**Driverless pallet truck for small warehouses and factories**

**Who needs it and why**
- Small plants move pallets over the same few routes all day. They want a truck from a catalogue that does this alone, and that any worker can take over by hand.
- We expect to build 200 a year.

**What it does**
- Backs into a pallet on the floor, lifts it, carries it and sets it down.
- Carries 2,000 kg, centred 600 mm from the heel of the forks.
- Carries the pallet at least 90 mm off the floor and lifts it within 5 s.
- Travels at 1.3 m/s or more empty and 0.9 m/s or more loaded.
- Stops within 0.5 m of the brake closing at full load.
- Runs for 4 hours on a 24 V supply.

**What it must fit**
- EN 13698-1 pallets, 800 x 1,200 mm, entered from the short side: two openings 227 mm wide and 100 mm high, 145 mm apart.
- An operator's screen with VESA 100 holes.

**Limits**
- Length 2,250 mm, width 1,050 mm and height 2,400 mm, with the hand control parked.
- Turning radius 2,000 mm.
- Empty mass 700 kg.

**Where it works**
- Indoors at 0 to 40 °C, on level concrete with dips of up to 3 mm, among people and racks.
- A worker may push or pull the hand control with 250 N.
- Safety to ISO 3691-4.

**Our shop**
- We cut, form, weld, machine and paint metal. Regular suppliers cast, forge, cut gears, harden, plate, mould plastics and rubber, wind springs and assemble electronics.

# The design

## What 2,000 kg does to a light truck

The load's centre lies 600 mm behind the heel, so where the wheels stand decides everything. I put load rollers under the forks, about 1,410 mm behind the drive wheel when lowered and 1,350 mm when raised. At pick-up the front then carries 2,000 × 320/1,410 = 454 kg of the payload, and the rollers the other 1,546 kg.

The lift raises the payload and about 260 kg of forks, linkage and battery: 2,260 × 9.81 = 22 kN.

| Choice | Option | At the brief's limits | Result |
|---|---|---|---|
| Support | Counterbalanced forks | Load moment 1,200 kg·m. Even 700 kg standing 1.1 m ahead of the heel gives 770 | Tips over |
| | Rollers in the forks | Both ends supported | Chosen |
| Steering | Two fixed driven wheels | Loaded rollers must slide sideways: 16.5 kN × 0.6 = 9.9 kN | Beyond the drive |
| | One steered driven wheel | Rollers roll, with a little scrub in turns | Chosen |
| Lift | A cylinder in each fork | 48 kN at 160 bar needs a 62 mm bore; the fork is 60 mm high | No room |
| | One cylinder and rods | 50 mm bore, upright on the chassis's rear wall | Chosen |
| Drive wheel | Sprung swing arm, hinge 200 mm high, 400 mm long | 3.3 kN of braking shifts 1.7 kN of wheel load | Costs grip |
| | Upright slide | Braking leaves the spring load alone | Chosen |

## Forks that enter low and rise level

The openings are 100 mm high, so the fork tops start at 85 mm. A lift of 120 mm brings them to 205 mm, which carries the pallet 105 mm off the floor. Forks 180 mm wide and 550 mm over both leave 25 mm to the outer blocks and 22 mm to the middle one.

Two bell cranks and two pairs of upper links, all 210 mm between pivots, make a parallelogram. The cranks also push a rod in each fork, which swings the roller arms down, so heel and tip rise together. At pick-up each arm carries 8.3 kN at 150 mm, and its rod acts at 26 mm: 8.3 × 150/26 = 48 kN. Two bushes of 20 × 30 mm at the arm then see 48,000/1,200 = 40 MPa. The 20 mm pins fare worse. With even pressure along their seats, the rod pin bends under 24,000 × 34.5/785 = 1,055 MPa and the arm pin under 24,000 × 26.5/785 = 810 MPa; 42CrMo4 yields at about 750. Both must grow to about 25 mm, which brings them to 540 and 415 MPa. Their 28 mm bushes won't fit the arm's two pivots, which stand 27 mm apart, so arms and cranks need longer toes as well.

Each fork is a 6 mm channel with two 15 mm spars. Beside the rod slot, 600 mm from the heel, bending gives 2.4 kN·m/31 cm³ = 77 MPa and the rod's reaction adds 48 kN/29 cm² = 17 MPa. The channel's mild steel yields at 235 MPa.

The 50 mm bore has 1,963 mm², so 22 kN needs 113 bar; the relief valve opens at 160. The bought pack's 4.1 l/min gives 35 mm/s, or 3.4 s for the stroke.

The ribs over the cylinder are 25 mm thick. At relief pressure 15 mm might see 331 MPa, close to S355's yield; 25 mm brings that to 331 × 15/25 = 199 MPa. The estimate needs a load test.

## One wheel that drives, steers and brakes

- **Drive.** The motor turns at 3,000 rpm through 24:1, which gives a 230 mm wheel 1.5 m/s. Its lasting 110 N·m makes 960 N at the floor. Rolling at 2% of 2,600 kg needs 510 N.
- **Brake.** 16 N·m × 24/0.115 m = 3.3 kN. That stops 2,600 kg from 1.0 m/s in 0.39 m, so the controller caps loaded speed there.
- **Grip.** Two springs of 204 N/mm, compressed 6 mm, and the drive's own weight put 3.2 kN on the wheel empty. Raised loads bring it to 6.2 kN, which at a friction of 0.6 passes 3.7 kN, more than the brake asks.
- **Steering.** Turning on the spot under 6.8 kN takes about 0.6 × 6,800 × 0.0265 = 108 N·m. A 400 W servo, a 40:1 gearhead and a 5:1 gear pair give 1.27 × 200 × 0.75 for losses = 190 N·m. A sealed slewing ring carries the drive unit.

The wheel turns 90° each way, so the truck can pivot about its load rollers.

## Seeing over people, and handing over to them

The navigation lidar looks round at about 2.09 m, above heads and most obstructions. A safety scanner looks forward low down, and a contact edge on the bumper covers what lies beneath its plane.

Forks first, driverless travel is held to 0.3 m/s, which can still crush someone against a rack. So a safety scanner on each rear flank of the chassis stops the truck for people beside or behind the forks. Their plane lies about 150 mm high, over the lowered forks. Their views past the heel's corners cross 458 × 340/108 = 1,442 mm behind them, 48 mm short of the fork tips.

They can't see a wedge over the forks. If someone crosses their fields at a standstill, the truck must therefore drive forward a fork's length, or be reset by hand, before it backs. Where a load hides them, or a waiting pallet would trip them, it may back up only in a zone closed to people. They stand 45 mm outside the bumper's edge on each side, so the front scanner's field must allow for a truck 1,000 mm wide.

For hand driving, a pendant would be smaller, but it has no fixed place relative to the truck. A tiller lets a belly switch stop travel toward the worker, and a cam switch brakes the truck when the arm is fully up or down.

## Fitting battery, cables and fingers around a moving frame

The 24 V, 200 Ah battery lies across the fork frame, which leaves the chassis to the drive. Lifting its 62 kg costs only 0.6 kN.

Its leads hang in a loop that takes the 120 mm lift. Motor leads make a loose coil of 1¾ turns that takes the steering. Head and screen cables run inside the mast, and the tiller's leads run through its hollow spindle. The hydraulic hose passes the rear wall through a grommet.

A sheet guard covers the slot between chassis and battery bay, with 28 mm of room for a finger at its top and sides. Over the lowered bay, though, 151 mm stay open to the rear and shrink to 31 mm on lifting; a hand needs 100 mm. A bellows from guard to lid must close this opening and isn't in the model yet.

## What 200 a year asks of each piece

| Pieces | Material | Process and its demand on shape |
|---|---|---|
| Chassis plates, cranks, links, spars | S355 | Laser-cut and welded; pivots reamed in line afterwards |
| Fork channels, skirt, arch, guard, deck | S235 | Laser-cut, bent or rolled where needed |
| Pivot pins | 42CrMo4 | Turned, hardened, ground |
| Steering gears | C45 | Hobbed |
| Ram, spring posts | C45 | Turned or faced, ground, chromed |
| Gland, piston | Cast iron | Turned |
| Load rollers | S355 hub, TPU tyre | Moulded on; three grooves key the tyre |
| Front cover | ABS, 4 mm | Vacuum-formed; 2.6° draft |
| Head covers, belly pad | ABS | Injection-moulded; 3 mm walls |
| Tiller shells | PA6-GF30 | Injection-moulded; 3° draft |
| Throttle paddles | PA12 | Sintered, so curved wings and pegs need no tool; needs a supplier beyond the regular ones |
| Electronics plate | Aluminium 6061 | Laser-cut, tapped |

Drive gearbox, motors, slewing ring, castors, power pack, battery, sensors, bearings and bushes are bought.

## Building it and reaching it again

1. Weld, ream and coat the frames, then press in the bushes.
2. Bolt on the castors. Lower the complete drive unit in, pass the posts through its sleeves, tighten them and load the springs.
3. Fit power pack, bulkhead electronics and cylinder, then pin the fork frame on. Threaded rod clevises level the forks.
4. Fit battery, tiller swivel, electronics plate, mast, cover, deck and tiller, then guard and bumper.

The cover draws off forward past the tiller. The battery's plugs lie under its lid, and a hatch in the skirt lets debris be cleared from the drive wheel.

The truck hangs level from three slings. The two lifting eyes stand 80 mm behind the drive wheel's axis and the centre of mass lies about 0.3 m behind it, so the third sling needs a hold farther back. Round the forks it could slip off their tapered tips; it goes to an ear on the heel plate, at 485 mm. Even the whole truck's 5.9 kN gives 5,900/400 = 15 MPa beside the ear's hole, and a sling leaning 30° adds 2,950 × 28/1,000 = 83 MPa. The forks are raised first, so that the piston already rests against its gland.

## Against the brief

- **Payload:** not met until the rod and arm pins are thicker; then the welds' fatigue is to be worked out and the truck proved under load.
- **Carrying height, lift time:** met, 105 mm, or about 100 mm at the heel once the springs settle, and 3.4 s.
- **Speed:** met, 1.5 m/s empty and 1.0 m/s loaded.
- **Stopping:** 0.39 m calculated on dry concrete, bumper first. Forks first, braking lightens the drive wheel and it may slip; to be tested, and speed that way capped lower if it overruns 0.5 m.
- **Running time:** 4.8 kWh allows 1.2 kW on average; to be tested.
- **Pallet, screen:** met, with 15 mm over the forks, 22 mm or more beside them, and screen holes 100 mm apart.
- **Length:** met, 2,011 mm at mid-lift, where the forks stand farthest back.
- **Width, height:** met, 1,000 mm over the rear scanners and 2,120 mm.
- **Turning radius:** met, 1,805 mm with forks lowered.
- **Mass:** 600 kg estimated; to be weighed.
- **Floor dips:** met; the empty wheel can fall 4 mm.
- **Temperature:** 20 °C either way moves the cover 540 × 0.00008 × 20 = 0.9 mm between its front screws, whose holes give 1.5 mm; electronics to be tested.
- **250 N on the tiller:** to be tested.
- **ISO 3691-4:** not met until a bellows closes the opening over the battery bay; then to be tested, with the rear scanners and the closed zones.

One more weak spot stays open:

- At pick-up the springs settle about 8.8 of their 9 mm, and about 7.4 mm with the load raised, so a loaded wheel meets a hump almost rigidly. The spring caps need shorter sleeves for more travel, once spring stress and the room above the drive are worked out.

design.py (build123d, millimetres) builds the pieces and their assembly, and ends with product, the parts list, where each made piece names the folder of its shop programs. Its other words: bodies: what moves as one, the first standing still; joins: how the copies of a body hold; joints: a tree, each at 0 in the pose drawn; stops: copies that meet at the end of a range; loops: pins that close a linkage; couples: gears, screws, belts and cables; followers: pushed along until they touch; rolls: how it runs on the floor; springs: their two ends; cables: drawn only; order: each copy with the way it comes from, and how far; show: about six seconds of the product at work; along: threaded on before the wire is fixed; carries: the load of its use; yearly: how many are made in a year; spec: the ratings, loads, sizes and flows of such a product; drives: what moves each axis; tools: tool points with their payload. Part 1 of 6:

FILE: design.py
"""Autonomous pallet jack: a 2,000 kg driverless low-lift truck with a manual tiller and a sensor mast.

The steering axis meets the floor at the origin, the bumper faces -y and the forks point to +y."""

from functools import cache
from math import acos, asin, atan2, copysign, cos, degrees, hypot, radians, sin, sqrt, tan

from build123d import *


X, Y, Z = Vector(1, 0, 0), Vector(0, 1, 0), Vector(0, 0, 1)
SIDES = (-1, 1)
CUT = Mode.SUBTRACT
ON_BASE = (Align.CENTER, Align.CENTER, Align.MIN)

# ---- Standard sizes ----
PITCH = {3: 0.5, 4: 0.7, 5: 0.8, 6: 1, 8: 1.25, 10: 1.5, 12: 1.75, 16: 2, 20: 2.5}  # ISO 261
CLEAR = {3: 3.4, 4: 4.5, 5: 5.5, 6: 6.6, 8: 9, 10: 11, 12: 13.5, 16: 17.5}  # ISO 273, medium
CAP_HEAD = {3: 5.5, 4: 7, 5: 8.5, 6: 10, 8: 13, 10: 16, 12: 18, 16: 24}  # ISO 4762
BUTTON_HEAD = {4: 7.6, 5: 9.5, 6: 10.5, 8: 14}  # ISO 7380
KEY_SIZE = {3: 2.5, 4: 3, 5: 4, 6: 5, 8: 6, 10: 8, 12: 10, 16: 14}
PILOT = {2.2: 1.8, 4.2: 3.4}  # thread-forming screws in nylon
SHEET, WALL, PLATE, LUG, HEAVY = 3, 6, 10, 15, 20  # stock thicknesses
SHELL, SHELL_DRAFT, RIB_DRAFT, PILLAR_D, CUP_D = 3, 3, 0.7, 9, 13.5  # mouldings: wall, draft of skins and of ribs, screw bosses
PIN_D, PIN_PLAY, PIN_HEAD_D, PIN_HEAD_H, PIN_END = 20, 0.04, 26, 4, 5  # pivots, H8/f7
BUSH_D = 23  # wrapped bush, ISO 3547, 20 x 23
CRANK_PIN_D, CRANK_PIN_HEAD_D, CRANK_GROOVE_D, CRANK_BUSH_D = 25, 32, 23.9, 28  # hub and toe of the bell crank; DIN 471 25, ISO 3547 25 x 28
PILOT_PLAY = 0.04  # spigots, H7/g6
CIRCLIP_T, CIRCLIP_GROOVE_W, END_PLAY = 1.2, 1.3, 0.4  # DIN 471
SPRING_PIN_D, SPRING_PIN_L = 5, 30  # ISO 8752
SEAT_GRIP, JOURNAL_GRIP = 0.02, 0.01  # fits N7 and k5 of bearings, N7 and m6 of stop pins
DOWEL_D = 8  # ISO 2338
PANEL_HOLE = 22.5  # IEC 60947-5-1 controls
SWITCH_D, SWITCH_H, SWITCH_TAIL, SWITCH_GAP, PHOTOCELL_D = 12, 41, 9, 2, 18  # M12 x 1 and M18 x 1 sensors

# ---- Front cover and deck ----
BODY_W, FRONT_Y, SEAM_Y, HEM_Z, DECK_Z = 812, -250, 40, 160, 838
COVER_T, DRAFT = 4, 2.6
SLOPE = tan(radians(DRAFT))
CORNER_R, BROW_R, SHOULDER, SHOULDER_R = 70, 115, 60, 30
NOSE_ROOT_Z, NOSE_ROOT_W, NOSE_TOP_W, NOSE_FLARE = 650, 60, 205, 50
NOSE_CREST, NOSE_TOP_Y, NOSE_DROP, NOSE_BLEND = (-257, 755), -232, 3, 12
LIGHT_X, LIGHT_END_Y, LIGHT_Z, LIGHT_H = 287, -190, 240, 12
NOTCH_W, NOTCH_Z, NOTCH_R = 102, 230, 8
WINDOW_W, WINDOW_Y, WINDOW_R = 396, -48, 54  # under the deck
FRONT_SCREW_X, FRONT_SCREW_Z = 270, 315
SIDE_SCREW_Y, SIDE_SCREW_Z = -53, (392, 634)
COVER_SLEEVE_D, COVER_SLEEVE_FLANGE, DECK_SCREW_HOLE = 9, (14, 1), 7.5
DECK_T, DECK_W, DECK_FRONT_W, DECK_FRONT_Y, DECK_HOLE = 2, 460, 300, -100, 100
DECK_SCREWS = {"rear": (210, 10), "front": (142, -75)}
DISCONNECT_AT, GAUGE_AT, GAUGE_D, KEY_AT = (-165, -5), (150, -5), 52, (275, 0)
STOP_BUTTON_Y, FLUTE_D, FLUTE_DEPTH = -12, 14, 3
PANEL_T, TAPE = 2, 0.1
PANEL_FOOT_Z, PANEL_SILL_Z, PANEL_FOOT_X, PANEL_SILL_X = 300, 324, 142, 62
PANEL_KNEE, PANEL_END_Y = (214, 653), -125
PANEL_BAND = ((600, 696), (612, 712), (618, 722))  # lower and upper edge: into the corner, out of it, at the end

# ---- Chassis ----
SKIRT_W, SKIRT_Y, SKIRT_Z, FLOOR_Z = 780, -255, 35, 115
LINER_W, LINER_Y, LINER_R, LINER_T, LINER_Z = 744, -215, 50, 5, 175
HATCH_W, HATCH_H, HATCH_Z, HATCH_PITCH = 186, 46, 76, (164, 23)
BULKHEAD_Y = 210  # front face
REAR_Y = BULKHEAD_Y + PLATE
WEB_X, WEB_FRONT_Y = 210, -140
WEB_WINDOWS = ((-80, 150, 150, 265), (-15, 150, 400, 560), (-15, 170, 690, 785))
ARCH_Y, ARCH_T = SEAM_Y + 2, 4
EYE_Y, EYE_Z = 80, 710  # DIN 580 M16
WHEEL_WELL_D = 320
LINK_WINDOW = (19, 92)  # half sizes; ISO 13854, over 25 stays open above and below the links
GUARD_T, GUARD_GAP, GUARD_LAP, GUARD_CORNER, GUARD_LUG_L, GUARD_SCREW_Z = 2, 28, 25, 4, 25, (230, 770)
CASTOR_X, CASTOR_Y, CASTOR_PITCH = 302, -40, (60, 76)
CASTOR_WHEEL_D, CASTOR_WHEEL_W, CASTOR_TRAIL, CASTOR_PLATE, CASTOR_HEAD = 80, 35, 25, (82, 98), 22
CASTOR_PIVOT, CASTOR_SPRING, CASTOR_SPRING_Y = (0, -52, -60), (22, 8, 26), -28
CASTOR_DROOP, CASTOR_SWING = 3, 7.5  # the wheels fall 4 and rise 10
BUMPER_W, BUMPER_D, BUMPER_WALL, BUMPER_R = 900, 38, 3, 100
BUMPER_FRONT_Y, BUMPER_END_Y, BUMPER_Z = -338, 20, 70
BUMPER_X = (BUMPER_W - BUMPER_D) / 2
EDGE_T, EDGE_H, EDGE_LEAD_AT, EDGE_LEAD_HOLE = 5, 30, (70, 132), 16
BUMPER_FEET_Y, BUMPER_FOOT_W, BUMPER_SCREW_Z, BUMPER_SCREW_PITCH = (-145, -15), 56, 97, 28
SCANNER_W, SCANNER_D, SCANNER_Z, SCANNER_PITCH, REAR_SCANNER_Y = 94, 84, (122, 175, 226), 112, 150
HOSE_HOLE, LEAD_HOLE, SIGNAL_HOLE, GROMMET_HOLE = (-300, 150), (66, 740), (-60, 740), 40
BATTERY_LEADS, SIGNAL_LEADS = ((13, -7.5, 0), (13, 7.5, 0), (5, 0, 12)), ((5, 0, 0),)  # diameter and place of each lead in its entry
MOTOR_LEAD_HOLE, MOTOR_LEADS = (10, 650), ((8, 11, -5), (8, 0, -5), (8, -11, -5), (6, 5, 7), (5, -5, 7))

# ---- Mast, screen and head ----
MAST_Y, MAST_D, MAST_WALL = 165, 80, 3
MAST_FOOT, MAST_PITCH, MAST_CABLE_D = (164, 106), (124, 62), 50
SCREEN_W, SCREEN_H, SCREEN_T, SCREEN_Y, SCREEN_Z, VESA = 286, 192, 30, 85, 1596, 100
SCREEN_PLATE_W, SCREEN_PLATE_T, SCREEN_PLATE_DROP, SADDLE_PITCH, SCREEN_CABLE_D = 216, 4, 127, 56, 24
HEAD_Y, HEAD_Z = 145, 1912  # middle of the head plate, and its underside
HEAD_SIZE, HOOD_TOP, HOOD_H, CHIN_FOOT, CHIN_H = (182, 190), (140, 160), 153, (152, 150), 46
HEAD_R, CHIN_PITCH, HOOD_PITCH = 8, (124, 112), (108, 136)
HOOD_PLUG_X, HOOD_PLUG_Z, HOOD_PLUG_D, HOOD_PLUG_HOLE = (23, 54), 62, 12, 8
LIDAR_D, LIDAR_POST_H, LIDAR_PITCH = 100, 95, (56, 124)
SPOT_Y, SPOT_Z, SPOT_D, SPOT_TILT, SPOT_BRACKET_W = 18, 1872, 80, 70, 96  # the lamp can be raised to 25 degrees, for a spot 3.6 m ahead
POD_X, POD_Y, POD_Z, POD_SIZE, POD_TILT, POD_SCREW_PITCH = 160, 112, 1891, (76, 54, 40), 8, 26
POD_WINDOW_X, POD_WINDOW_TOP, POD_DIP = (16, 46), 8, 35
HEAD_LEAD_Z, HEAD_LEAD_Y, HEAD_LEAD_NOTCH, HEAD_LEAD_HOLE = 1893, 104, 10, 16  # the holes pass an M12 or RJ45 plug

# ---- Tiller; heights on the arm are measured from its hinge ----
TILLER_Y, TILLER_Z, TILLER_SWING, TILLER_SWIVEL = -95, 947, 85, 75  # at the swivel stops the upright loops stay 28 clear of the mast
BASE_Z, BASE_SIDE, CHEEK_TOP_Z = 841, 104, 990
FASCIA_W, FASCIA_TOP_Z, FASCIA_SCREW_Z = 150, 895, (851, 885)
TUBE_W, TUBE_D, TUBE_WALL, TUBE_TAIL, TUBE_TOP = 80, 50, 4, 34, 360
BOSS_D, BOSS_L, STOP_BAR_D = 32, 25, 14
GAS_X, GAS_SLOT_W, GAS_SLOT_TOP, GAS_FOOT, GAS_TOP = 10, 22, 122, (-30, -54), (8, 160)
GAS_EYE_W, GAS_LUG_GAP, GAS_PIN_D = 10, 11, 8
SHELF_Z, SHELF_D, SHELF_SCREW_PITCH, SHELF_SHIM_T = 810, 100, 54, 1
HOUSING_D, HOUSING_FLANGE_D, HOUSING_L, HOUSING_PCD = 68, 100, 75, 82
HOUSING_TOP_Z = SHELF_Z + PLATE
SPINDLE_D, SPINDLE_BORE, SPINDLE_FLANGE, SPINDLE_PILOT, SPINDLE_PITCH = 25, 12, (70, 12), (30, 4), (48, 16)
SWIVEL_BEARING, SENSOR_PCD, SENSOR_H, SENSOR_COLLAR = (25, 52, 15), 60, 22, 8  # 6205
SWIVEL_STOP_R, SWIVEL_DOWEL_D, SWIVEL_STOP_D = 42, 12, 10  # ISO 8734
CAM_R, DRIVE_ZONE, TILLER_SWITCH_X, TILLER_SWITCH = 45, (10, 75), -42, (12, 18)  # above and below this zone the truck brakes
GRIP_W, GRIP_T, GRIP_R, GRIP_Y, GRIP_BAR_Z, GRIP_ROOT = 480, 31, 12, -13, 446, (262, 398)  # the head's shells part at GRIP_Y
GRIP_BLEND, ARM_SCREW_Z = 30, 210
CASE_W, CASE_FRONT, CASE_STEP, CASE_Z, CASE_SCREW_Z = 96, 32, 3, (240, 443, 499), (262, 340)
WING_SCREW_AT, TOP_SCREW_AT = (150, 318), (25, 487)
REAR_SCREWS_AT, KEYPAD_AT, KEYPAD_SIZE = ((105, GRIP_BAR_Z), (66, 290)), (108, 322), (64, 34, 3)
PADDLE_W, PADDLE_SWING, PADDLE_PEG_R, PADDLE_PEG_D, THROTTLE_AF, THROTTLE_L = 32, 30, 14, 5.3, 8, 196
THROTTLE_SIZE, THROTTLE_PITCH = (70, 40, 40), 50
PAD_H, PAD_TRAVEL = 29, 4
STEM_SIZE, STEM_Y, STEM_FOOT_Z, STEM_PIN, STEM_PITCH, PAD_SHELF_Z, PAD_SPRING = (30, 40), 10, 486, (5, 36), 29, 470, (16, 1.2)
PAD_ROD, PAD_SOCKET, PAD_GUIDE, PAD_GUIDE_Z, PAD_GUIDE_HOLE, PAD_GUIDE_PITCH = (6, 140), (5.92, 33), (30, 20, 24), 380, (6.2, 18), 20

# ---- Drive and steering ----
WHEEL_D, WHEEL_W, WHEEL_PCD, WHEEL_WEB = 230, 75, 80, (-2, 10)
AXLE_Z = WHEEL_D / 2
BEVEL_RATIO, HELICAL_RATIO, COUNTER_X = 6, 4, 78
MODULE, RING_TEETH, PINION_TEETH, BACKLASH, GEARHEAD_RATIO = 2.5, 110, 22, 0.22, 40
GEAR_CENTRES = MODULE * (RING_TEETH + PINION_TEETH) / 2
RING_Z, RING_W, RING_BORE, RING_PCD = 276, 20, 140, 162
CARRIER_Z, CARRIER_W, CARRIER_Y = 315, 400, (-175, 200)  # top face
SLEW_D, SLEW_RACE_D, SLEW_H, SLEW_PCD, SLEW_PILOT, SLEW_COUNTERBORE = 240, 187, 30, 216, (198, 4), (14, 13)
MOTOR_Z, MOTOR_D, MOTOR_H, MOTOR_FLANGE, BRAKE_H, BRAKE_PCD = CARRIER_Z + SLEW_H + 1, 130, 215, (184, 12), 40, 96
MOTOR_PILOT, MOTOR_GLAND, MOTOR_GLAND_PITCH = (110, 5), (13, 12), 14
GEARHEAD_ANGLE, ENCODER_ANGLE, GEARHEAD_PITCH, GEARHEAD_H, SERVO_PITCH = 135, 180, 70, 110, 49.5
GEARHEAD_PILOT, GEARHEAD_SHAFT, KEY_W = 60, 20, 6
ENCODER_PILOT, ENCODER_SHAFT, ENCODER_PITCH, ENCODER_FLAT, ENCODER_FLAT_L = 20, 10, 50, 4, 5
LIMIT_R, LIMIT_SWITCH_ANGLE, LIMIT_POST_ANGLE, LIMIT_POST_D = 150, 97, 108, 20
# The carrier slides upright on two posts, so that driving and braking leave the wheel's load as it is:
# 3.2 kN empty and over 6 kN laden, on two springs of 204 N/mm.
DROOP, BUMP, REST_H, REST_R = 4, 9, 14, 32
SPRING_X, SPRING_Y, SPRING_D, SPRING_WIRE, SPRING_L, SPRING_FREE, SPRING_COILS = 165, 120, 60, 10, 90, 96, 4
POST_D, POST_THREAD, POST_THREAD_L, SLEEVE_D, CAP_T = 30, 16, 30, 38, 10
GUIDE_D, GUIDE_BUSH = 45, (34, 30)  # ISO 3547, 30 x 34

# ---- Fork frame, measured from the heel and the top of the forks ----
HEEL_Y, FORK_LOW, LIFT = 490, 85, 120
FORK_Z = FORK_LOW + LIFT
FORK_L, FORK_W, FORK_H, FORK_SPREAD, FORK_BEND_R = 1150, 180, 60, 550, 7  # EN 13698-1 pallet: 25 clear of the outer blocks, 22 of the middle ones
FORK_X = (FORK_SPREAD - FORK_W) / 2
TIP_ANGLE, TIP_W, TIP_H, TIP_R = 23, 76, 36, 10
TAPER_L = (FORK_W - TIP_W) / 2 / tan(radians(TIP_ANGLE))
TIP_Y = FORK_L - TAPER_L - WALL * sin(radians(TIP_ANGLE))
ROD_SLOT_L, WINDOW_GAP = 270, 2
SPAR_X = FORK_W / 2 - WALL - LUG / 2
BAY_W, BAY_D, BAY_FLOOR_Z, BAY_TOP_Z = 700, 190, 100, 582
BAY_LIP, HORN_AHEAD = 8, 40  # the bay's front below its floor; the spar's horn ahead of the crank's pivot
HOIST_EAR_W, HOIST_HOLE_UP, HOIST_HOLE = 60, 28, 20  # lifting ear on the heel plate, for a shackle
BATTERY_SIZE, BATTERY_PITCH, LID_SCREW_X = (600, 160, 400), (636, 110), 290
CONNECTORS = {"battery": (-70, (100, 70, 34)), "charging": (230, (40, 46, 34))}  # on the battery's top: x of the mating face, size of each half
CONNECTOR_Y, CONNECTOR_NOSE, CONNECTOR_WALL = 44, 24, 4
HUB_AT, HUB_SIZE, HUB_PITCH = (-152, 375), (72, 40, 20), 50
BAY_LEAD_HOLE, CHARGE_Z, CHARGE_PITCH, PALLET_SENSOR_Z, FLAG_X, FLAG_Z = (160, 527), 260, 130, 20, -100, 395

# ---- Lift linkage ----
ROLLER_D, ROLLER_W, ROLLER_HUB_D, ROLLER_PITCH, ROLLER_BEARING = 80, 80, 64, 104, (20, 47, 14)  # 6204
ROLLER_GROOVES, ROLLER_GROOVE_W, ROLLER_GROOVE_D = (-20, 0, 20), 6, 60
SHIM_T, BOGIE_R, BOGIE_ROCK, ROLLER_SPACER = 2, 18, 5, (26, 21)
BOGIE_X = ROLLER_W / 2 + SHIM_T + PLATE / 2
CHEEK_X = BOGIE_X + PLATE / 2 + 1 + LUG / 2
# At 2,000 kg a rod pushes with 48 kN: 40 MPa at most on the bushes, and 65 MPa at the weld of the crank's hub.
ARM_L, ARM_THROW, ARM_LEAD, ARM_TIE_AT, ARM_TIE_D = 150, 27, 15, (33, 4), 20
ARM_R, ARM_TOE_R, ARM_HEEL_AT, ARM_BUSH_L = 20, 15.5, (-6, 4), 2 * LUG
ARM_PIVOT_AT, CRANK_PIVOT_AT, UPPER_PIVOT_AT = (770, -44), (-44, 0), (-214, 475)
CRANK_L, CRANK_THROW, CRANK_LEAD, CRANK_T, CRANK_HUB_D, CROSS_TUBE = 210, 45, 22, 25, 48, (48, 4)
CRANK_R, CRANK_TOE_R, HUB_BUSH_L, TOE_BUSH_L = 31, 22, 30, 50
CRANK_HUB_L = 2 * SPAR_X - LUG - 2
JAW, TOE_JAW = CRANK_T + 2, CRANK_T + 2 * LUG + 2  # between a pair of lugs, and in the clevis
ROD_D, ROD_THREAD, ROD_EYE, ROD_EYE_REACH = 30, (20, 1.5, 60), (60, 30), 44
EYE_RELIEF_AT, EYE_RELIEF = (-17, -19), (5, 20)
CLEVIS_W, CLEVIS_H, CLEVIS_THROAT, CLEVIS_L, CLEVIS_CORNER = 90, 35, 66, 116, 8.5
CLEVIS_RELIEF_AT, CLEVIS_RELIEF_R = (29, 35), 27
LINK_R, LUG_R, LINK_TIE_AT, LINK_TIE_D = 20, 24, 40, 16
CYLINDER_Y, CYLINDER_Z, CYLINDER_CLOSED = 257, 280, 310
BORE, BARREL_D, BARREL_L, RAM_D, GLAND_THREAD = 50, 63, 205, 40, (55, 1.5, 18)
RAM_RIB_T = 25  # 199 MPa at relief pressure
FOOT_Z, FOOT_RECESS, PORT_Z, PORT_THREAD = (26, 52, 72), (40, 1.5), 38, (13.16, 1.337, 12)  # ISO 228 G1/4
PISTON_H, GLAND_IN, GLAND_OUT, WIPER_H, RAM_THREAD = 32, 33, 12, 7, (16, 2, 18)

# ---- Electrics and hydraulics ----
PACK_AT, PACK_PITCH = (-300, 400), (136, 44)
PANEL_SIZE, PANEL_Z, PANEL_SCREW_PITCH, PANEL_SLOT_Z = (440, 300), 600, 250, (578, 612)
BOARD_SIZE, BOARD_T, BOARD_PITCH, BOARD_AT, SPACER_H = (156, 100), 1.6, (146, 90), (118, 516), 10
BOARD_PLUGS = ("supply", "valve", "computer", "pump", "tiller sensor", "speaker", "tiller switch", "left light", "tiller", "right light", "lift top", "spotlight", "lift bottom", "drives", "forks", "gauge")
PLUG_PITCH, PLUG_ROW, PLUG_H = 8, 40, 7
EAR, FOOT_T, TERMINAL = 12, 3, (12, 12, 8)
UNITS = {  # width, height, depth, place (x, z), screws, terminals
    "Navigation computer": (170, 100, 48, (-100, 680), 4, ("supply", "network", "screen", "bus", "safety")),
    "Safety controller": (170, 100, 48, (110, 680), 4, ("supply", "bus", "left stop", "belly", "tiller switch", "status", "lowering", "valve", "scanner", "angle",
                                                        "speed", "contactor", "traction", "steering", "mode", "edge", "right stop")),
    "Converter": (90, 80, 36, (-140, 520), 2, ("computer", "router", "safety", "board", "plus", "minus")),
    "Router": (80, 80, 28, (-20, 520), 2, ("supply", "computer", "left", "lidar", "right")),
    "Traction drive": (140, 170, 72, (305, 285), 4, ("U", "V", "W", "brake", "plus", "minus", "feed", "bus", "bus out", "enable")),
    "Steering drive": (110, 110, 44, (315, 480), 4, ("motor", "encoder", "front", "rear", "bus", "enable", "minus", "plus")),
    "Main contactor": (72, 64, 60, (278, 620), 2, ("pump", "coil", "in", "out", "key")),
    "Main fuse": (36, 80, 36, (350, 610), 2, ("out", "in")),
    "Control fuse": (26, 50, 30, (386, 450), 2, ("out", "in")),
    "Steering fuse": (26, 60, 30, (386, 550), 2, ("in", "out")),
    "Minus busbar": (110, 50, 24, (290, 745), 2, ("battery", "pump", "converter", "traction", "steering")),
    "Speaker": (80, 80, 50, (-300, 730), 2, ("in",)),
}
PANEL_UNITS, BULKHEAD_UNITS = list(UNITS)[:4], list(UNITS)[4:]


# ---- Places worked out from the sizes ----
def polar(radius, angle):
    return radius * cos(radians(angle)), radius * sin(radians(angle))


def grid(pitch, centre=(0, 0)):
    return [(centre[0] + u * pitch[0] / 2, centre[1] + v * pitch[1] / 2) for u in SIDES for v in SIDES]


def ring(diameter, count, first=0):
    return [polar(diameter / 2, first + 360 * k / count) for k in range(count)]


def at(point, axis=Z, across=None):
    """A place whose z points along axis."""
    return Location(Plane(point, x_dir=across, z_dir=axis))


def deck_z(y, inset=0):
    return DECK_Z - inset + (y - SEAM_Y) * SLOPE


def flank_x(y, inset=0):
    return BODY_W / 2 - inset + (y - SEAM_Y) * SLOPE


def on_deck(x, y, lift=0):
    return Pos(x, y, deck_z(y)) * Rot(DRAFT, 0, 0) * Pos(0, 0, lift)


def on_flank(side, y, z):
    return at((side * flank_x(y), y, z), (side, -SLOPE, 0))


def on_shoulder(side, y, inset=0):
    normal = Vector(side, -2 * SLOPE, 1).normalized()
    return at(Vector(side * (flank_x(y) - SHOULDER / 2), y, deck_z(y) - SHOULDER / 2) - normal * inset, normal)


def unit_holes(name):
    width, height, _, (x, z), screws, _ = UNITS[name]
    return grid((width - 20, height + EAR), (x, z)) if screws == 4 else [(x, z + v * (height + EAR) / 2) for v in SIDES]


def terminals(name):
    """Where the terminals stand on a unit's face, in two staggered rows."""
    width, height, *_, names = UNITS[name]
    return {terminal: ((k + 0.5) * width / len(names) - width / 2, 12 + 20 * (k % 2) - height / 2) for k, terminal in enumerate(names)}


def board_plug(name):
    k = BOARD_PLUGS.index(name)
    return (k - (len(BOARD_PLUGS) - 1) / 2) * PLUG_PITCH, PLUG_ROW * (-1) ** k


BOARD_HOLES = grid(BOARD_PITCH) + [(-PLUG_PITCH / 2, PLUG_ROW - 11), (PLUG_PITCH / 2, 9 - PLUG_ROW)]
CORNER_Y = FRONT_Y + CORNER_R
CORNER_X = flank_x(CORNER_Y) - CORNER_R / cos(radians(DRAFT))
FORK = Pos(0, HEEL_Y, FORK_Z)
CRANK_ANGLE = degrees(asin(LIFT / 2 / CRANK_L))
ARM_ANGLE = degrees(asin((FORK_Z + ARM_PIVOT_AT[1] - ROLLER_D / 2) / ARM_L))
ARM_SWING = ARM_ANGLE - degrees(asin((FORK_LOW + ARM_PIVOT_AT[1] - ROLLER_D / 2) / ARM_L))
CRANK = FORK * Pos(0, *CRANK_PIVOT_AT) * Rot(CRANK_ANGLE, 0, 0)
UPPER_LINK = FORK * Pos(0, *UPPER_PIVOT_AT) * Rot(CRANK_ANGLE, 0, 0)
ARM = FORK * Pos(0, *ARM_PIVOT_AT) * Rot(-ARM_ANGLE, 0, 0)
CRANK_TOE, ARM_TOE = polar(CRANK_THROW, -90 - CRANK_LEAD), polar(ARM_THROW, 90 + ARM_LEAD)
CRANK_ROOT, UPPER_ROOT = ((link * Pos(0, -CRANK_L, 0)).position for link in (CRANK, UPPER_LINK))
ROD_FRONT, ROD_REAR = (CRANK * Pos(0, *CRANK_TOE)).position, (ARM * Pos(0, *ARM_TOE)).position
ROD_CENTRES = (ROD_REAR - ROD_FRONT).length
ROD = Pos(ROD_REAR) * Rot(degrees(atan2(ROD_REAR.Z - ROD_FRONT.Z, ROD_REAR.Y - ROD_FRONT.Y)), 0, 0)
ROD_L = round(ROD_CENTRES - ROD_EYE_REACH - CLEVIS_L + 28)
BOGIE = Pos((ARM * Pos(0, ARM_L, 0)).position)
CYLINDER = Pos(0, CYLINDER_Y, CYLINDER_Z)
RAM_Z = CYLINDER_Z + CYLINDER_CLOSED + LIFT
PISTON_Z = FOOT_Z[2] + LIFT
TILLER = Pos(0, TILLER_Y, TILLER_Z)
STOP_BAR_AT = polar((TUBE_D + STOP_BAR_D) / 2 / cos(radians(TILLER_SWING / 2)), TILLER_SWING / 2)
GAS_LENGTH = hypot(GAS_TOP[0] - GAS_FOOT[0], GAS_TOP[1] - GAS_FOOT[1])
GAS = TILLER * Pos(GAS_X, *GAS_FOOT) * Rot(-degrees(atan2(GAS_TOP[0] - GAS_FOOT[0], GAS_TOP[1] - GAS_FOOT[1])), 0, 0)
THROTTLE = TILLER * Pos(0, GRIP_Y, GRIP_BAR_Z)
SWIVEL_STOPS = [polar(SWIVEL_STOP_R, 90 + s * (TILLER_SWIVEL + 2 * degrees(asin((SWIVEL_DOWEL_D + SWIVEL_STOP_D) / 4 / SWIVEL_STOP_R)))) for s in SIDES]
GEARHEAD = Rot(0, 0, GEARHEAD_ANGLE) * Pos(GEAR_CENTRES, 0, CARRIER_Z)
ENCODER = Rot(0, 0, ENCODER_ANGLE) * Pos(GEAR_CENTRES, 0, CARRIER_Z)
HEAD_TOP_Z = HEAD_Z + PLATE
SPOT = Pos(0, SPOT_Y, SPOT_Z) * Rot(90 + SPOT_TILT, 0, 0)
POSTS = [(side * SPRING_X, side * SPRING_Y) for side in SIDES]
REST_Z, SLEEVE_L = FLOOR_Z + REST_H, SPRING_L - BUMP


# ---- Outlines and features that many pieces share ----
def outline(*corners):
    """A face through corners (u, v), or (u, v, radius) where the corner is rounded."""
    with BuildSketch() as face:
        turning = sum(a[0] * b[1] - b[0] * a[1] for a, b in zip(corners, corners[1:] + corners[:1]))
        Polygon(*[corner[:2] for corner in (corners if turning > 0 else corners[::-1])], align=None)
        for u, v, *radius in corners:
            if radius and radius[0]:
                fillet(face.vertices().sort_by_distance((u, v, 0))[0], radius[0])
    return face.sketch


def symmetric(*corners):
    """An outline from its right half."""
    return outline(*corners, *[(-u, *rest) for u, *rest in reversed(corners) if u])


def set_in(inset, *corners):
    """An outline through anticlockwise corners, moved inward by a wall."""
    points = [Vector(corner[:2]) for corner in corners]
    inward = [Z.cross((b - a).normalized()) for a, b in zip(points, points[1:] + points[:1])]
    moved = []
    for corner, point, before, after in zip(corners, points, inward[-1:] + inward, inward):
        mitre = point + (before + after) * inset / (1 + before.dot(after))
        moved.append((mitre.X, mitre.Y, *[radius - copysign(inset, before.cross(after).Z) for radius in corner[2:]]))
    return outline(*moved)


def rounded(width, height, radius):
    with BuildSketch() as face:
        RectangleRounded(width, height, radius)
    return face.sketch


def wrapped(*circles):
    """The outline of a band laid anticlockwise round circles (u, v, radius)."""
    pairs = list(zip(circles, circles[1:] + circles[:1]))
    normals = [degrees(atan2(b[1] - a[1], b[0] - a[0]) - acos((a[2] - b[2]) / hypot(b[0] - a[0], b[1] - a[1]))) for a, b in pairs]
    with BuildSketch() as face:
        with BuildLine():
            for k, (a, b) in enumerate(pairs):
                CenterArc(a[:2], a[2], normals[k - 1], (normals[k] - normals[k - 1]) % 360)
                Line(*[Vector(c[:2]) + Vector(polar(c[2], normals[k])) for c in (a, b)])
        make_face()
    return face.sketch


def holes(diameter, *centres):
    """Round holes in the open sketch."""
    with Locations(*centres):
        Circle(diameter / 2, mode=CUT)


def window(u0, u1, v0, v1, radius, mode=CUT):
    """A window with round corners in the open sketch."""
    with Locations(((u0 + u1) / 2, (v0 + v1) / 2)):
        RectangleRounded(abs(u1 - u0), abs(v1 - v0), radius, mode=mode)


def block(x, y, z, mode=Mode.ADD):
    """A box between two values on each axis."""
    with Locations((sum(x) / 2, sum(y) / 2, sum(z) / 2)):
        Box(*[abs(b - a) for a, b in (x, y, z)], mode=mode)


def boss(diameter, start, axis, length, mode=Mode.ADD):
    with Locations(at(start, axis)):
        Cylinder(diameter / 2, length, align=ON_BASE, mode=mode)


def bore(diameter, start, axis, length):
    boss(diameter, start, axis, length, CUT)


def flared(diameter, start, axis, length, mode=Mode.ADD):
    """A moulded boss or hole that widens along its axis."""
    with Locations(at(start, axis)):
        Cone(diameter / 2, diameter / 2 + length * tan(radians(RIB_DRAFT)), length, align=ON_BASE, mode=mode)


def notch(width, depth, radius):
    """The section of a moulded notch, open at v = 0."""
    return symmetric((width / 2 + depth * tan(radians(RIB_DRAFT)), 0), (width / 2, depth, radius))


def half_section(*points):
    """The face to revolve about z, from points (diameter, z)."""
    return Plane.XZ * outline(*[(d / 2, *rest) for d, *rest in points])


def drilled(diameter, start, axis, depth):
    """A blind hole that ends in the drill's point."""
    section = half_section((0, 0), (diameter, 0), (diameter, depth), (0, depth + diameter / 2 / tan(radians(59))))
    revolve(at(start, axis) * section, Axis(start, axis), mode=CUT)


def tapped(size, start, axis, depth, pitch=None):
    """A blind tapped hole, drilled three pitches deeper than its thread."""
    pitch = pitch or PITCH[size]
    drilled(round(size - pitch, 1), start, axis, depth + 3 * pitch)
    bore(size, start, axis, depth)


def strip(thickness, *corners):
    """The section of bent sheet. The corners (u, v, inner radius) follow its outer face anticlockwise."""
    points = [Vector(corner[:2]) for corner in corners]
    inward = [Z.cross((b - a).normalized()) for a, b in zip(points, points[1:])]
    mitres = [inward[0], *[(a + b) / (1 + a.dot(b)) for a, b in zip(inward, inward[1:])], inward[-1]]
    outer = [(*c[:2], c[2] + thickness) if c[2:] else c for c in corners]
    inner = [(c[0] + m.X * thickness, c[1] + m.Y * thickness, *c[2:]) for c, m in zip(corners, mitres)]
    return outline(*outer, *reversed(inner))


def gear_outline(teeth):
    """Involute spur teeth, 20 degrees, with a tooth on +x."""
    pitch_r = MODULE * teeth / 2
    base_r, root_r, tip_r = pitch_r * cos(radians(20)), pitch_r - 1.25 * MODULE, pitch_r + MODULE
    involute = lambda r: degrees(tan(acos(base_r / r)) - acos(base_r / r))
    half = lambda r: 90 / teeth - degrees(BACKLASH / 2 / pitch_r) + involute(pitch_r) - involute(max(r, base_r))
    low_r = max(base_r, root_r)
    with BuildLine() as tooth:
        for way in SIDES:
            ThreePointArc(*[polar(r, way * half(r)) for r in (low_r, pitch_r, tip_r)])
            if root_r < base_r:
                Line(*[polar(r, way * half(r)) for r in (root_r, base_r)])
        ThreePointArc(*[polar(tip_r, k * half(tip_r)) for k in (-1, 0, 1)])
        ThreePointArc(*[polar(root_r, angle) for angle in (half(root_r), 180 / teeth, 360 / teeth - half(root_r))])
    return Face(Wire([edge.rotate(Axis.Z, 360 * k / teeth) for k in range(teeth) for edge in tooth.edges()]))


# ---- Cover, deck and bumper ----
def nose_body(inset):
    """The V-shaped pad under the tiller."""
    back, front = TILLER_Y, FRONT_Y - 20
    with BuildPart() as nose:
        profile = outline((FRONT_Y + inset + COVER_T, NOSE_ROOT_Z), (NOSE_CREST[0] + inset, NOSE_CREST[1], 160 - inset),
                          (NOSE_TOP_Y + 0.7 * inset, deck_z(NOSE_TOP_Y, inset + NOSE_DROP), 26 - inset), (back, deck_z(back, inset + NOSE_DROP)), (back, NOSE_ROOT_Z))
        extrude(Plane.YZ * profile, BODY_W / 2, both=True)
        flare, root = tan(radians(90 - NOSE_FLARE)), NOSE_ROOT_Z - 10
        slant = hypot(1, flare / 2, (NOSE_TOP_W - NOSE_ROOT_W) / 2 / (DECK_Z - root))
        spread = [(z, width / 2 - inset * slant) for z, width in ((root, NOSE_ROOT_W), (DECK_Z, NOSE_TOP_W))]
        loft([Pos(0, 0, z) * symmetric((half + (front - NOSE_TOP_Y) * flare / 2, front), (half + (back - NOSE_TOP_Y) * flare / 2, back)) for z, half in spread], ruled=True, mode=Mode.INTERSECT)
        flanks = [face for face in nose.faces().filter_by(GeomType.PLANE) + nose.faces().filter_by(GeomType.BSPLINE) if abs(face.normal_at().X) > 0.5]
        fillet([edge for face in flanks for edge in face.edges() if edge.center().Y < back - 1 and edge.center().Z > NOSE_ROOT_Z + 1], 9 - inset)
    return nose.part


@cache
def cover_body(inset=0, past=0):
    """The solid that the cover's skin encloses, inset by a wall and carried past the trimmed edges."""
    front, back, hem = FRONT_Y + inset, SEAM_Y + past, HEM_Z - past
    with BuildPart() as body:
        extrude(Plane.YZ * outline((front, hem), (back, hem - bool(past) * (back - front) * SLOPE), (back, deck_z(back, inset)), (front, deck_z(front, inset), BROW_R - inset)), BODY_W, both=True)
        extrude(symmetric(*[(flank_x(y, inset), y) for y in (front - 10, back + 10)]), 2 * DECK_Z, mode=Mode.INTERSECT)
        fillet([edge for edge in body.edges() if abs(edge.center().X) > CORNER_X and edge.center().Z > hem + 1 and edge.center().Y < back - 1], CORNER_R - inset)
        for side in SIDES:
            shoulder = Plane(on_shoulder(side, 0, inset))
            split(bisect_by=shoulder, keep=Keep.BOTTOM)
            facet = body.faces().filter_by(shoulder)[0]
            fillet([edge for edge in facet.edges() if edge.center().Y < back - 1], SHOULDER_R - inset)
        add(nose_body(inset))
        fillet(body.edges(Select.NEW), NOSE_BLEND + inset)
    return body.part


@cache
def make_front_cover():
    with BuildPart() as cover:
        add(cover_body())
        add(cover_body(COVER_T, 1), mode=CUT)
        with BuildSketch(Plane.XY.offset(DECK_Z - 30)):  # open to the rear, so that the cover draws off past the tiller
            add(symmetric((WINDOW_W / 2, WINDOW_Y, NOTCH_R), (WINDOW_W / 2, SEAM_Y + 10)))
            with Locations((0, (TILLER_Y + WINDOW_Y) / 2)):
                SlotCenterToCenter(WINDOW_Y - TILLER_Y, 2 * WINDOW_R, rotation=90)
        extrude(amount=40, mode=CUT)
        with BuildSketch(Plane.XZ.offset(-LIGHT_END_Y)):
            add(symmetric((NOTCH_W / 2, HEM_Z - 10), (NOTCH_W / 2, NOTCH_Z, NOTCH_R)))
            with Locations(*[(side * (LIGHT_X + CORNER_R), LIGHT_Z) for side in SIDES]):
                SlotOverall(2 * CORNER_R, LIGHT_H)
        extrude(amount=CORNER_R, mode=CUT)
        for place, diameter in cover_holes():
            with Locations(place):
                Cylinder(diameter / 2, 4 * COVER_T, mode=CUT)
    return cover.part


def cover_screw_places():
    return [*[at((side * FRONT_SCREW_X, FRONT_Y, FRONT_SCREW_Z), -Y) for side in SIDES], *[on_flank(side, SIDE_SCREW_Y, z) for side in SIDES for z in SIDE_SCREW_Z]]


def deck_places(row, lift=0):
    x, y = DECK_SCREWS[row]
    return [on_deck(side * x, y, lift) for side in SIDES]


def cover_holes():
    """Place and diameter of each drilled hole; those of the screws leave the plastic room to grow."""
    controls = [*[on_shoulder(side, STOP_BUTTON_Y) for side in SIDES], on_deck(*KEY_AT)]
    rows = ((cover_screw_places(), COVER_SLEEVE_D + 1.5), (deck_places("rear") + deck_places("front"), DECK_SCREW_HOLE), (controls, PANEL_HOLE))
    return [(place, diameter) for places, diameter in rows for place in places]


@cache
def make_right_red_panel():
    """Half of the V; it is bonded on and wraps the corner."""
    sweep, inner = 90 - DRAFT, CORNER_R + TAPE
    (low0, high0), (low1, high1), (low2, high2) = PANEL_BAND
    corner = lambda turn: Pos(CORNER_X, CORNER_Y) * Rot(0, 0, turn - 90)
    with BuildPart() as panel:
        front = outline((TAPE, PANEL_FOOT_Z), (PANEL_FOOT_X, PANEL_FOOT_Z, 3), (CORNER_X, low0), (CORNER_X, high0), (*PANEL_KNEE, 3), (PANEL_SILL_X, PANEL_SILL_Z, 3), (TAPE, PANEL_SILL_Z))
        extrude(Plane.XZ.offset(TAPE - FRONT_Y) * front, PANEL_T)
        stations = [(sweep * k / 8, low0 + (low1 - low0) * k / 8, high0 + (high1 - high0) * k / 8) for k in range(9)]
        loft([corner(turn) * (Plane.XZ * outline((inner, low), (inner + PANEL_T, low), (inner + PANEL_T, high), (inner, high))) for turn, low, high in stations])
        tail = PANEL_END_Y - CORNER_Y
        extrude(corner(sweep) * (Plane.YZ.offset(inner) * outline((0, low1), (tail, low2, 3), (tail, high2, 3), (0, high1))), PANEL_T)
    return panel.part


@cache
def make_left_red_panel():
    with BuildPart() as panel:
        add(mirror(make_right_red_panel(), Plane.YZ, mode=Mode.PRIVATE))
    return panel.part


@cache
def make_light_strip():
    """Side-bending LED strip in opal PVC, as it lies in the cover's corner slot."""
    with BuildPart() as light:
        path = strip(PLATE, (LIGHT_X, FRONT_Y - 1), (flank_x(FRONT_Y - 1) + 1, FRONT_Y - 1, CORNER_R + 1 - PLATE), (flank_x(0) + 1, 0))
        extrude(path, LIGHT_H / 2 - 0.1, both=True)
        with BuildSketch(Plane.XZ.offset(0.1 - LIGHT_END_Y)):
            with Locations((LIGHT_X + CORNER_R, 0)):
                SlotOverall(2 * CORNER_R - 0.2, LIGHT_H - 0.1)
        extrude(amount=CORNER_R, mode=Mode.INTERSECT)
    return light.part


@cache
def make_deck():
    along = lambda x, y: (x, (y - SEAM_Y) / cos(radians(DRAFT)))
    with BuildPart() as deck:
        with BuildSketch():
            add(symmetric((*along(BASE_SIDE / 2 + 10, TILLER_Y - WINDOW_R - 8), 20), (*along(DECK_FRONT_W / 2, DECK_FRONT_Y), 30), (*along(DECK_W / 2, WINDOW_Y + 15), 30), (*along(DECK_W / 2, SEAM_Y), 5)))
            holes(DECK_HOLE, along(0, TILLER_Y))
            holes(CLEAR[5], *[along(side * x, y) for x, y in DECK_SCREWS.values() for side in SIDES])
            holes(PANEL_HOLE, along(*DISCONNECT_AT))
            holes(GAUGE_D + 0.5, along(*GAUGE_AT))
        extrude(amount=DECK_T)
    return deck.part


@cache
def bumper_path():
    depth = BUMPER_END_Y - BUMPER_FRONT_Y
    with BuildLine() as path:
        FilletPolyline((-BUMPER_X, depth), (-BUMPER_X, 0), (BUMPER_X, 0), (BUMPER_X, depth), radius=BUMPER_R)
    return path.wire(), Plane((-BUMPER_X, depth, 0), x_dir=X, z_dir=-Y)


@cache
def make_bumper():
    path, start = bumper_path()
    with BuildPart() as bumper:
        with BuildSketch(start):
            Circle(BUMPER_D / 2)
            Circle(BUMPER_D / 2 - BUMPER_WALL, mode=CUT)
        sweep(path=path)
    return bumper.part


@cache
def make_safety_edge():
    """Contact strip in black rubber, bonded round the outside of the bumper: it stops the truck for what lies under the scanner's plane."""
    path, start = bumper_path()
    with BuildPart() as edge:
        with BuildSketch(start):
            Circle(BUMPER_D / 2 + EDGE_T)
            Circle(BUMPER_D / 2 + TAPE, mode=CUT)
            Rectangle(BUMPER_D, EDGE_H, align=(Align.MAX, Align.CENTER), mode=Mode.INTERSECT)
        sweep(path=path)
    return edge.part


@cache
def make_tube_plug(outside, wall, dome):
    """Its soft shank grips the tube's bore."""
    shank = outside - 2 * wall + 0.6
    with BuildPart() as plug:
        revolve(half_section((0, 0), (shank - 6, 0), (shank - 6, -16), (shank, -16), (shank, 0), (outside, 0), (outside, dome, dome - 1), (0, dome)), Axis.Z)
    return plug.part


@cache
def make_bumper_foot():
    """An angle against the skirt; the tube lies on its lower leg."""
    low = BUMPER_Z - BUMPER_D / 2 - WALL - BUMPER_SCREW_Z
    with BuildPart() as foot:
        extrude(Plane.XZ * strip(WALL, (0, 13), (0, low, 8), (BUMPER_X - SKIRT_W / 2 + 10, low)), BUMPER_FOOT_W / 2, both=True)
        for side in SIDES:
            bore(CLEAR[8], (0, side * BUMPER_SCREW_PITCH / 2, 0), X, WALL)
    return foot.part


@cache
def make_skirt():
    half, radius = SKIRT_W / 2, CORNER_R - WALL
    with BuildPart() as skirt:
        extrude(Pos(0, 0, SKIRT_Z) * strip(WALL, (-half, REAR_Y), (-half, SKIRT_Y, radius), (half, SKIRT_Y, radius), (half, REAR_Y)), FLOOR_Z - SKIRT_Z)
        with BuildSketch(Plane.XZ.offset(-SKIRT_Y)):
            with Locations((0, HATCH_Z)):
                RectangleRounded(HATCH_PITCH[0] - 26, HATCH_H - 10, 8)  # to clear the drive wheel of debris
                with GridLocations(*HATCH_PITCH, 2, 2):
                    Circle(5 / 2)
        extrude(amount=-WALL, mode=CUT)
        for place in bumper_screw_places():
            with Locations(place):
                Cylinder(CLEAR[8] / 2, 4 * WALL + 2, mode=CUT)
    return skirt.part


def bumper_screw_places():
    return [at((side * (SKIRT_W / 2 + WALL), y + k * BUMPER_SCREW_PITCH / 2, BUMPER_SCREW_Z), X * side) for side in SIDES for y in BUMPER_FEET_Y for k in SIDES]


@cache
def make_bumper_pad():
    """Welded inside the skirt, for the thread of two screws; the origin is midway between them."""
    top = FLOOR_Z - PLATE - BUMPER_SCREW_Z
    with BuildPart() as pad:
        with BuildSketch(Plane.YZ):
            add(symmetric((BUMPER_FOOT_W / 2, -16, 5), (BUMPER_FOOT_W / 2, top)))
            holes(8, *ring(BUMPER_SCREW_PITCH, 2))
        extrude(amount=PLATE / 2, both=True)
    return pad.part


@cache
def make_wheel_hatch():
    with BuildPart() as hatch:
        with BuildSketch():
            RectangleRounded(HATCH_W, HATCH_H, 5)
            holes(CLEAR[5], *grid(HATCH_PITCH))
        extrude(amount=SHEET)
    return hatch.part


SCANNER_SCREWS = [(side * SCANNER_PITCH / 2, sum(SCANNER_Z[1:]) / 2) for side in SIDES]


@cache
def make_liner():
    """The set-back wall behind the scanner's gap; its middle rises to carry the scanner."""
    half, radius, tab = LINER_W / 2, LINER_R - LINER_T, SCANNER_PITCH / 2 + 18
    with BuildPart() as liner:
        extrude(Pos(0, 0, FLOOR_Z) * strip(LINER_T, (-half, BULKHEAD_Y), (-half, LINER_Y, radius), (half, LINER_Y, radius), (half, BULKHEAD_Y)), LINER_Z - FLOOR_Z)
        with BuildSketch(Plane.XZ.offset(-LINER_Y)):
            add(symmetric((tab + 20, LINER_Z), (tab, SCANNER_Z[2], 8)))
            holes(5, *SCANNER_SCREWS)
            holes(16, (0, SCANNER_SCREWS[0][1]))
        extrude(amount=-LINER_T)
        bore(EDGE_LEAD_HOLE, (half, *EDGE_LEAD_AT), -X, LINER_T)
    return liner.part


@cache
def make_safety_scanner():
    """It hangs head down, so that it scans through the gap over the skirt; the origin is the middle of its back."""
    height = SCANNER_Z[2] - SCANNER_Z[1]
    with BuildPart() as scanner:
        extrude(symmetric((SCANNER_W / 2, -SCANNER_D, 22), (SCANNER_W / 2, 0)), height / 2, both=True)
        fillet(scanner.edges().group_by(Axis.Z)[-1].filter_by(lambda edge: edge.center().Y < -1), 5)
        with BuildSketch(Plane.XZ):
            RectangleRounded(SCANNER_PITCH + 16, 24, 5)
            holes(CLEAR[5], *[(x, 0) for x, _ in SCANNER_SCREWS])
        extrude(amount=WALL)
        block((-18, 18), (-SCANNER_D, 1 - SCANNER_D), (-10, 8), CUT)
    return scanner.part


@cache
def make_scanner_window():
    height = SCANNER_Z[1] - SCANNER_Z[0]
    with BuildPart() as optics:
        revolve(half_section((0, 0), (78, 0), (62, 8 - height), (66, 8 - height), (66, -height, 3), (0, -height)), Axis.Z)
    return optics.part


@cache
def make_rear_scanner_pad():
    """Welded to the arch, for the thread of a rear scanner's screws; the origin is the middle of the scanner's back."""
    with BuildPart() as pad:
        with BuildSketch(Plane.XZ):
            RectangleRounded(SCANNER_PITCH + 16, SCANNER_Z[2] - SCANNER_Z[1], 5)
            holes(5, *[(x, 0) for x, _ in SCANNER_SCREWS])
            holes(16, (0, 0))
        extrude(amount=-PLATE)
    return pad.part


def arch_corners(inset=0):
    """The right shoulder of the rear housing."""
    half, top, cut = BODY_W / 2 - inset, DECK_Z - inset, SHOULDER - inset * (2 - sqrt(2))
    return (half, top - cut, SHOULDER_R - ARCH_T), (half - cut, top, SHOULDER_R - ARCH_T)


@cache
def make_arch():
    """Sides and top of the housing behind the cover."""
    right = [(BODY_W / 2, HEM_Z), *arch_corners()]
    with BuildPart() as arch:
        extrude(Plane.XZ.offset(-REAR_Y) * strip(ARCH_T, *right, *[(-u, *rest) for u, *rest in reversed(right)]), REAR_Y - ARCH_Y)
        with BuildSketch(Plane.XY.offset(DECK_Z)):
            with Locations((0, MAST_Y)):
                Circle(MAST_CABLE_D / 2)
                with GridLocations(*MAST_PITCH, 2, 2):
                    Circle(CLEAR[12] / 2)
                with GridLocations(MAST_PITCH[0], 0, 2, 1):
                    Circle(CLEAR[8] / 2)
        extrude(amount=-ARCH_T, mode=CUT)
        bore(CLEAR[16], (-BODY_W / 2, EYE_Y, EYE_Z), X, BODY_W)
        bore(16, (-BODY_W / 2, REAR_SCANNER_Y, SCANNER_SCREWS[0][1]), X, BODY_W)  # leads of the rear scanners
    return arch.part


@cache
def make_lifting_eye():
    """DIN 580 M16."""
    with BuildPart() as eye:
        revolve(half_section((0, -27), (14, -27), (16, -26), (16, 0), (35, 0), (35, 6), (24, 13), (0, 13)), Axis.Z)
        with Locations(at((0, 0, 34), Y)):
            Torus(24.5, 7)
    return eye.part


# ---- Controls on the deck; each has the panel's face at z = 0 ----
@cache
def make_knob(diameter, height, seat, panel, flutes=0):
    """A mushroom knob on a threaded barrel of 22."""
    with BuildPart() as knob:
        revolve(half_section((0, -panel - 10), (22, -panel - 10), (22, seat), (diameter - 8, seat), (diameter - 8, height * 0.45), (diameter, height * 0.5), (diameter, height, height / 5), (0, height)), Axis.Z)
        for x, y in ring(diameter + FLUTE_D - 2 * FLUTE_DEPTH, flutes):
            bore(FLUTE_D, (x, y, seat), Z, height)
    return knob.part


@cache
def make_contact_block(width, depth):
    """Ring nut and contacts under the panel; z = 0 is the panel's underside."""
    with BuildPart() as contacts:
        boss(30, (0, 0, 0), -Z, 8)
        extrude(Pos(0, 0, -8) * rounded(width, width, 4), -depth)
        bore(22, (0, 0, 0), -Z, 12)
    return contacts.part


@cache
def make_stop_collar():
    with BuildPart() as collar:
        revolve(half_section((PANEL_HOLE, 0), (60, 0), (60, 6, 2), (PANEL_HOLE, 6)), Axis.Z)
    return collar.part


@cache
def make_key_switch():
    with BuildPart() as switch:
        revolve(half_section((0, -COVER_T - 10), (22, -COVER_T - 10), (22, 0), (29, 0), (27, 10), (0, 10)), Axis.Z)
        extrude(Plane.XZ * symmetric((5, 10), (11, 18, 3), (11, 34, 6)), 1.2, both=True)
    return switch.part


@cache
def make_battery_gauge():
    """Round instrument of 52 with a snap-in case."""
    with BuildPart() as gauge:
        revolve(half_section((0, -44), (GAUGE_D, -44), (GAUGE_D, -DECK_T - 6), (GAUGE_D + 1.6, -DECK_T), (GAUGE_D, -DECK_T), (GAUGE_D, 0), (62, 0), (58, 5), (48, 5), (48, 3), (0, 3)), Axis.Z)
    return gauge.part


@cache
def make_cover_insert():
    with BuildPart() as insert:
        revolve(half_section((5, -4), (16, -4), (16, 0), (DECK_SCREW_HOLE + 0.2, 0), (DECK_SCREW_HOLE + 0.2, COVER_T), (5, COVER_T)), Axis.Z)
    return insert.part


@cache
def make_cover_sleeve():
    """It takes the screw's preload past the plastic."""
    flange, thick = COVER_SLEEVE_FLANGE
    with BuildPart() as sleeve:
        revolve(half_section((6.2, thick), (flange, thick), (flange, 0), (COVER_SLEEVE_D, 0), (COVER_SLEEVE_D, -COVER_T), (6.2, -COVER_T)), Axis.Z)
    return sleeve.part


# ---- Mast, screen and head ----
MAST_L = HEAD_Z - DECK_Z - LUG

@cache
def make_mast():
    with BuildPart() as mast:
        with BuildSketch():
            Circle(MAST_D / 2)
            Circle(MAST_D / 2 - MAST_WALL, mode=CUT)
        extrude(amount=MAST_L)
        bore(SCREEN_CABLE_D, (0, 0, SCREEN_Z - DECK_Z - LUG), -Y, MAST_D)
    return mast.part


@cache
def make_mast_foot():
    with BuildPart() as foot:
        with BuildSketch():
            RectangleRounded(*MAST_FOOT, 10)
            holes(MAST_CABLE_D, (0, 0))
            holes(CLEAR[12], *grid(MAST_PITCH))
            holes(DOWEL_D + 0.2, *ring(MAST_PITCH[0], 2))
        extrude(amount=LUG)
    return foot.part


@cache
def make_screen_plate():
    half = SCREEN_PLATE_W / 2
    with BuildPart() as plate:
        with BuildSketch(Plane.XZ):
            add(symmetric((half - 18, -SCREEN_PLATE_DROP, 5), (half, -SCREEN_H / 2, 5), (half, VESA / 2 + 20, 10)))
            holes(CLEAR[4], *grid((VESA, VESA)))  # VESA 100
            holes(SCREEN_CABLE_D, (0, 0))
        extrude(amount=-SCREEN_PLATE_T)
    return plate.part


@cache
def make_screen_saddle():
    """Holds the screen plate on the mast; the origin is the mast's axis."""
    front = SCREEN_Y + SCREEN_T + SCREEN_PLATE_T - MAST_Y
    with BuildPart() as saddle:
        with BuildSketch():
            add(symmetric((MAST_D / 2 + 20, front), (MAST_D / 2 + 4, -10, 2)))
            holes(MAST_D + 0.2, (0, 0))
        extrude(amount=WALL / 2, both=True)
    return saddle.part


@cache
def make_screen_case():
    """The face is at z = 0 and looks along +z."""
    with BuildPart() as case:
        extrude(rounded(SCREEN_W, SCREEN_H, 6), -10)
        loft([Pos(0, 0, -z) * rounded(SCREEN_W - cut, SCREEN_H - cut, 6) for z, cut in ((10, 14), (SCREEN_T, 30))])
        extrude(rounded(SCREEN_W - 10, SCREEN_H - 10, 2), -3, mode=CUT)
        for x, y in grid((VESA, VESA)):
            bore(4, (x, y, -SCREEN_T), Z, 10)
    return case.part


@cache
def make_screen_bezel():
    with BuildPart() as bezel:
        with BuildSketch():
            RectangleRounded(SCREEN_W - 10, SCREEN_H - 10, 2)
            Rectangle(SCREEN_W - 36, SCREEN_H - 34, mode=CUT)
        extrude(amount=-3)
    return bezel.part


@cache
def make_screen_display():
    with BuildPart() as display:
        with BuildSketch():
            Rectangle(SCREEN_W - 38, SCREEN_H - 36)
        extrude(amount=-3)
    return display.part


@cache
def make_head_plate():
    """Hood, chin, lidar, side arms and spotlight are all screwed to it."""
    with BuildPart() as plate:
        with BuildSketch():
            RectangleRounded(*HEAD_SIZE, HEAD_R)
            add(symmetric((16, SPOT_Y - HEAD_Y - 16, 10), (16, 0)))
            holes(MAST_CABLE_D, (0, MAST_Y - HEAD_Y))
            holes(4, *grid(CHIN_PITCH))
            holes(5, *grid(LIDAR_PITCH), *grid(HOOD_PITCH))
            holes(8, (0, SPOT_Y - HEAD_Y))
            holes(30, (0, HEAD_LEAD_Y - HEAD_Y))
        extrude(amount=PLATE)
        for side in SIDES:
            for k in SIDES:
                tapped(5, (side * HEAD_SIZE[0] / 2, POD_Y - HEAD_Y + k * POD_SCREW_PITCH / 2, PLATE / 2), X * -side, 12)
    return plate.part


def head_body(top, height, inset=0):
    """What hood or chin encloses, from the head plate at z = 0."""
    size = lambda z: [a + (b - a) * max(0, z - 2) / (height - 2) - 2 * inset for a, b in zip(HEAD_SIZE, top)]
    with BuildPart() as body:
        loft([Pos(0, 0, z) * rounded(*size(z), HEAD_R - inset) for z in (0, 2, height - inset)], ruled=True)
        fillet(body.edges().group_by(Axis.Z)[-1], 4 - inset)
    return body.part


HOOD_LEAN = (HEAD_SIZE[1] - HOOD_TOP[1]) / 2 / (HOOD_H - 2)
HOOD_PLUGS = [at((x, (HOOD_PLUG_Z - 2) * HOOD_LEAN - HEAD_SIZE[1] / 2, HOOD_PLUG_Z), (0, -1, HOOD_LEAN)) for x in HOOD_PLUG_X]
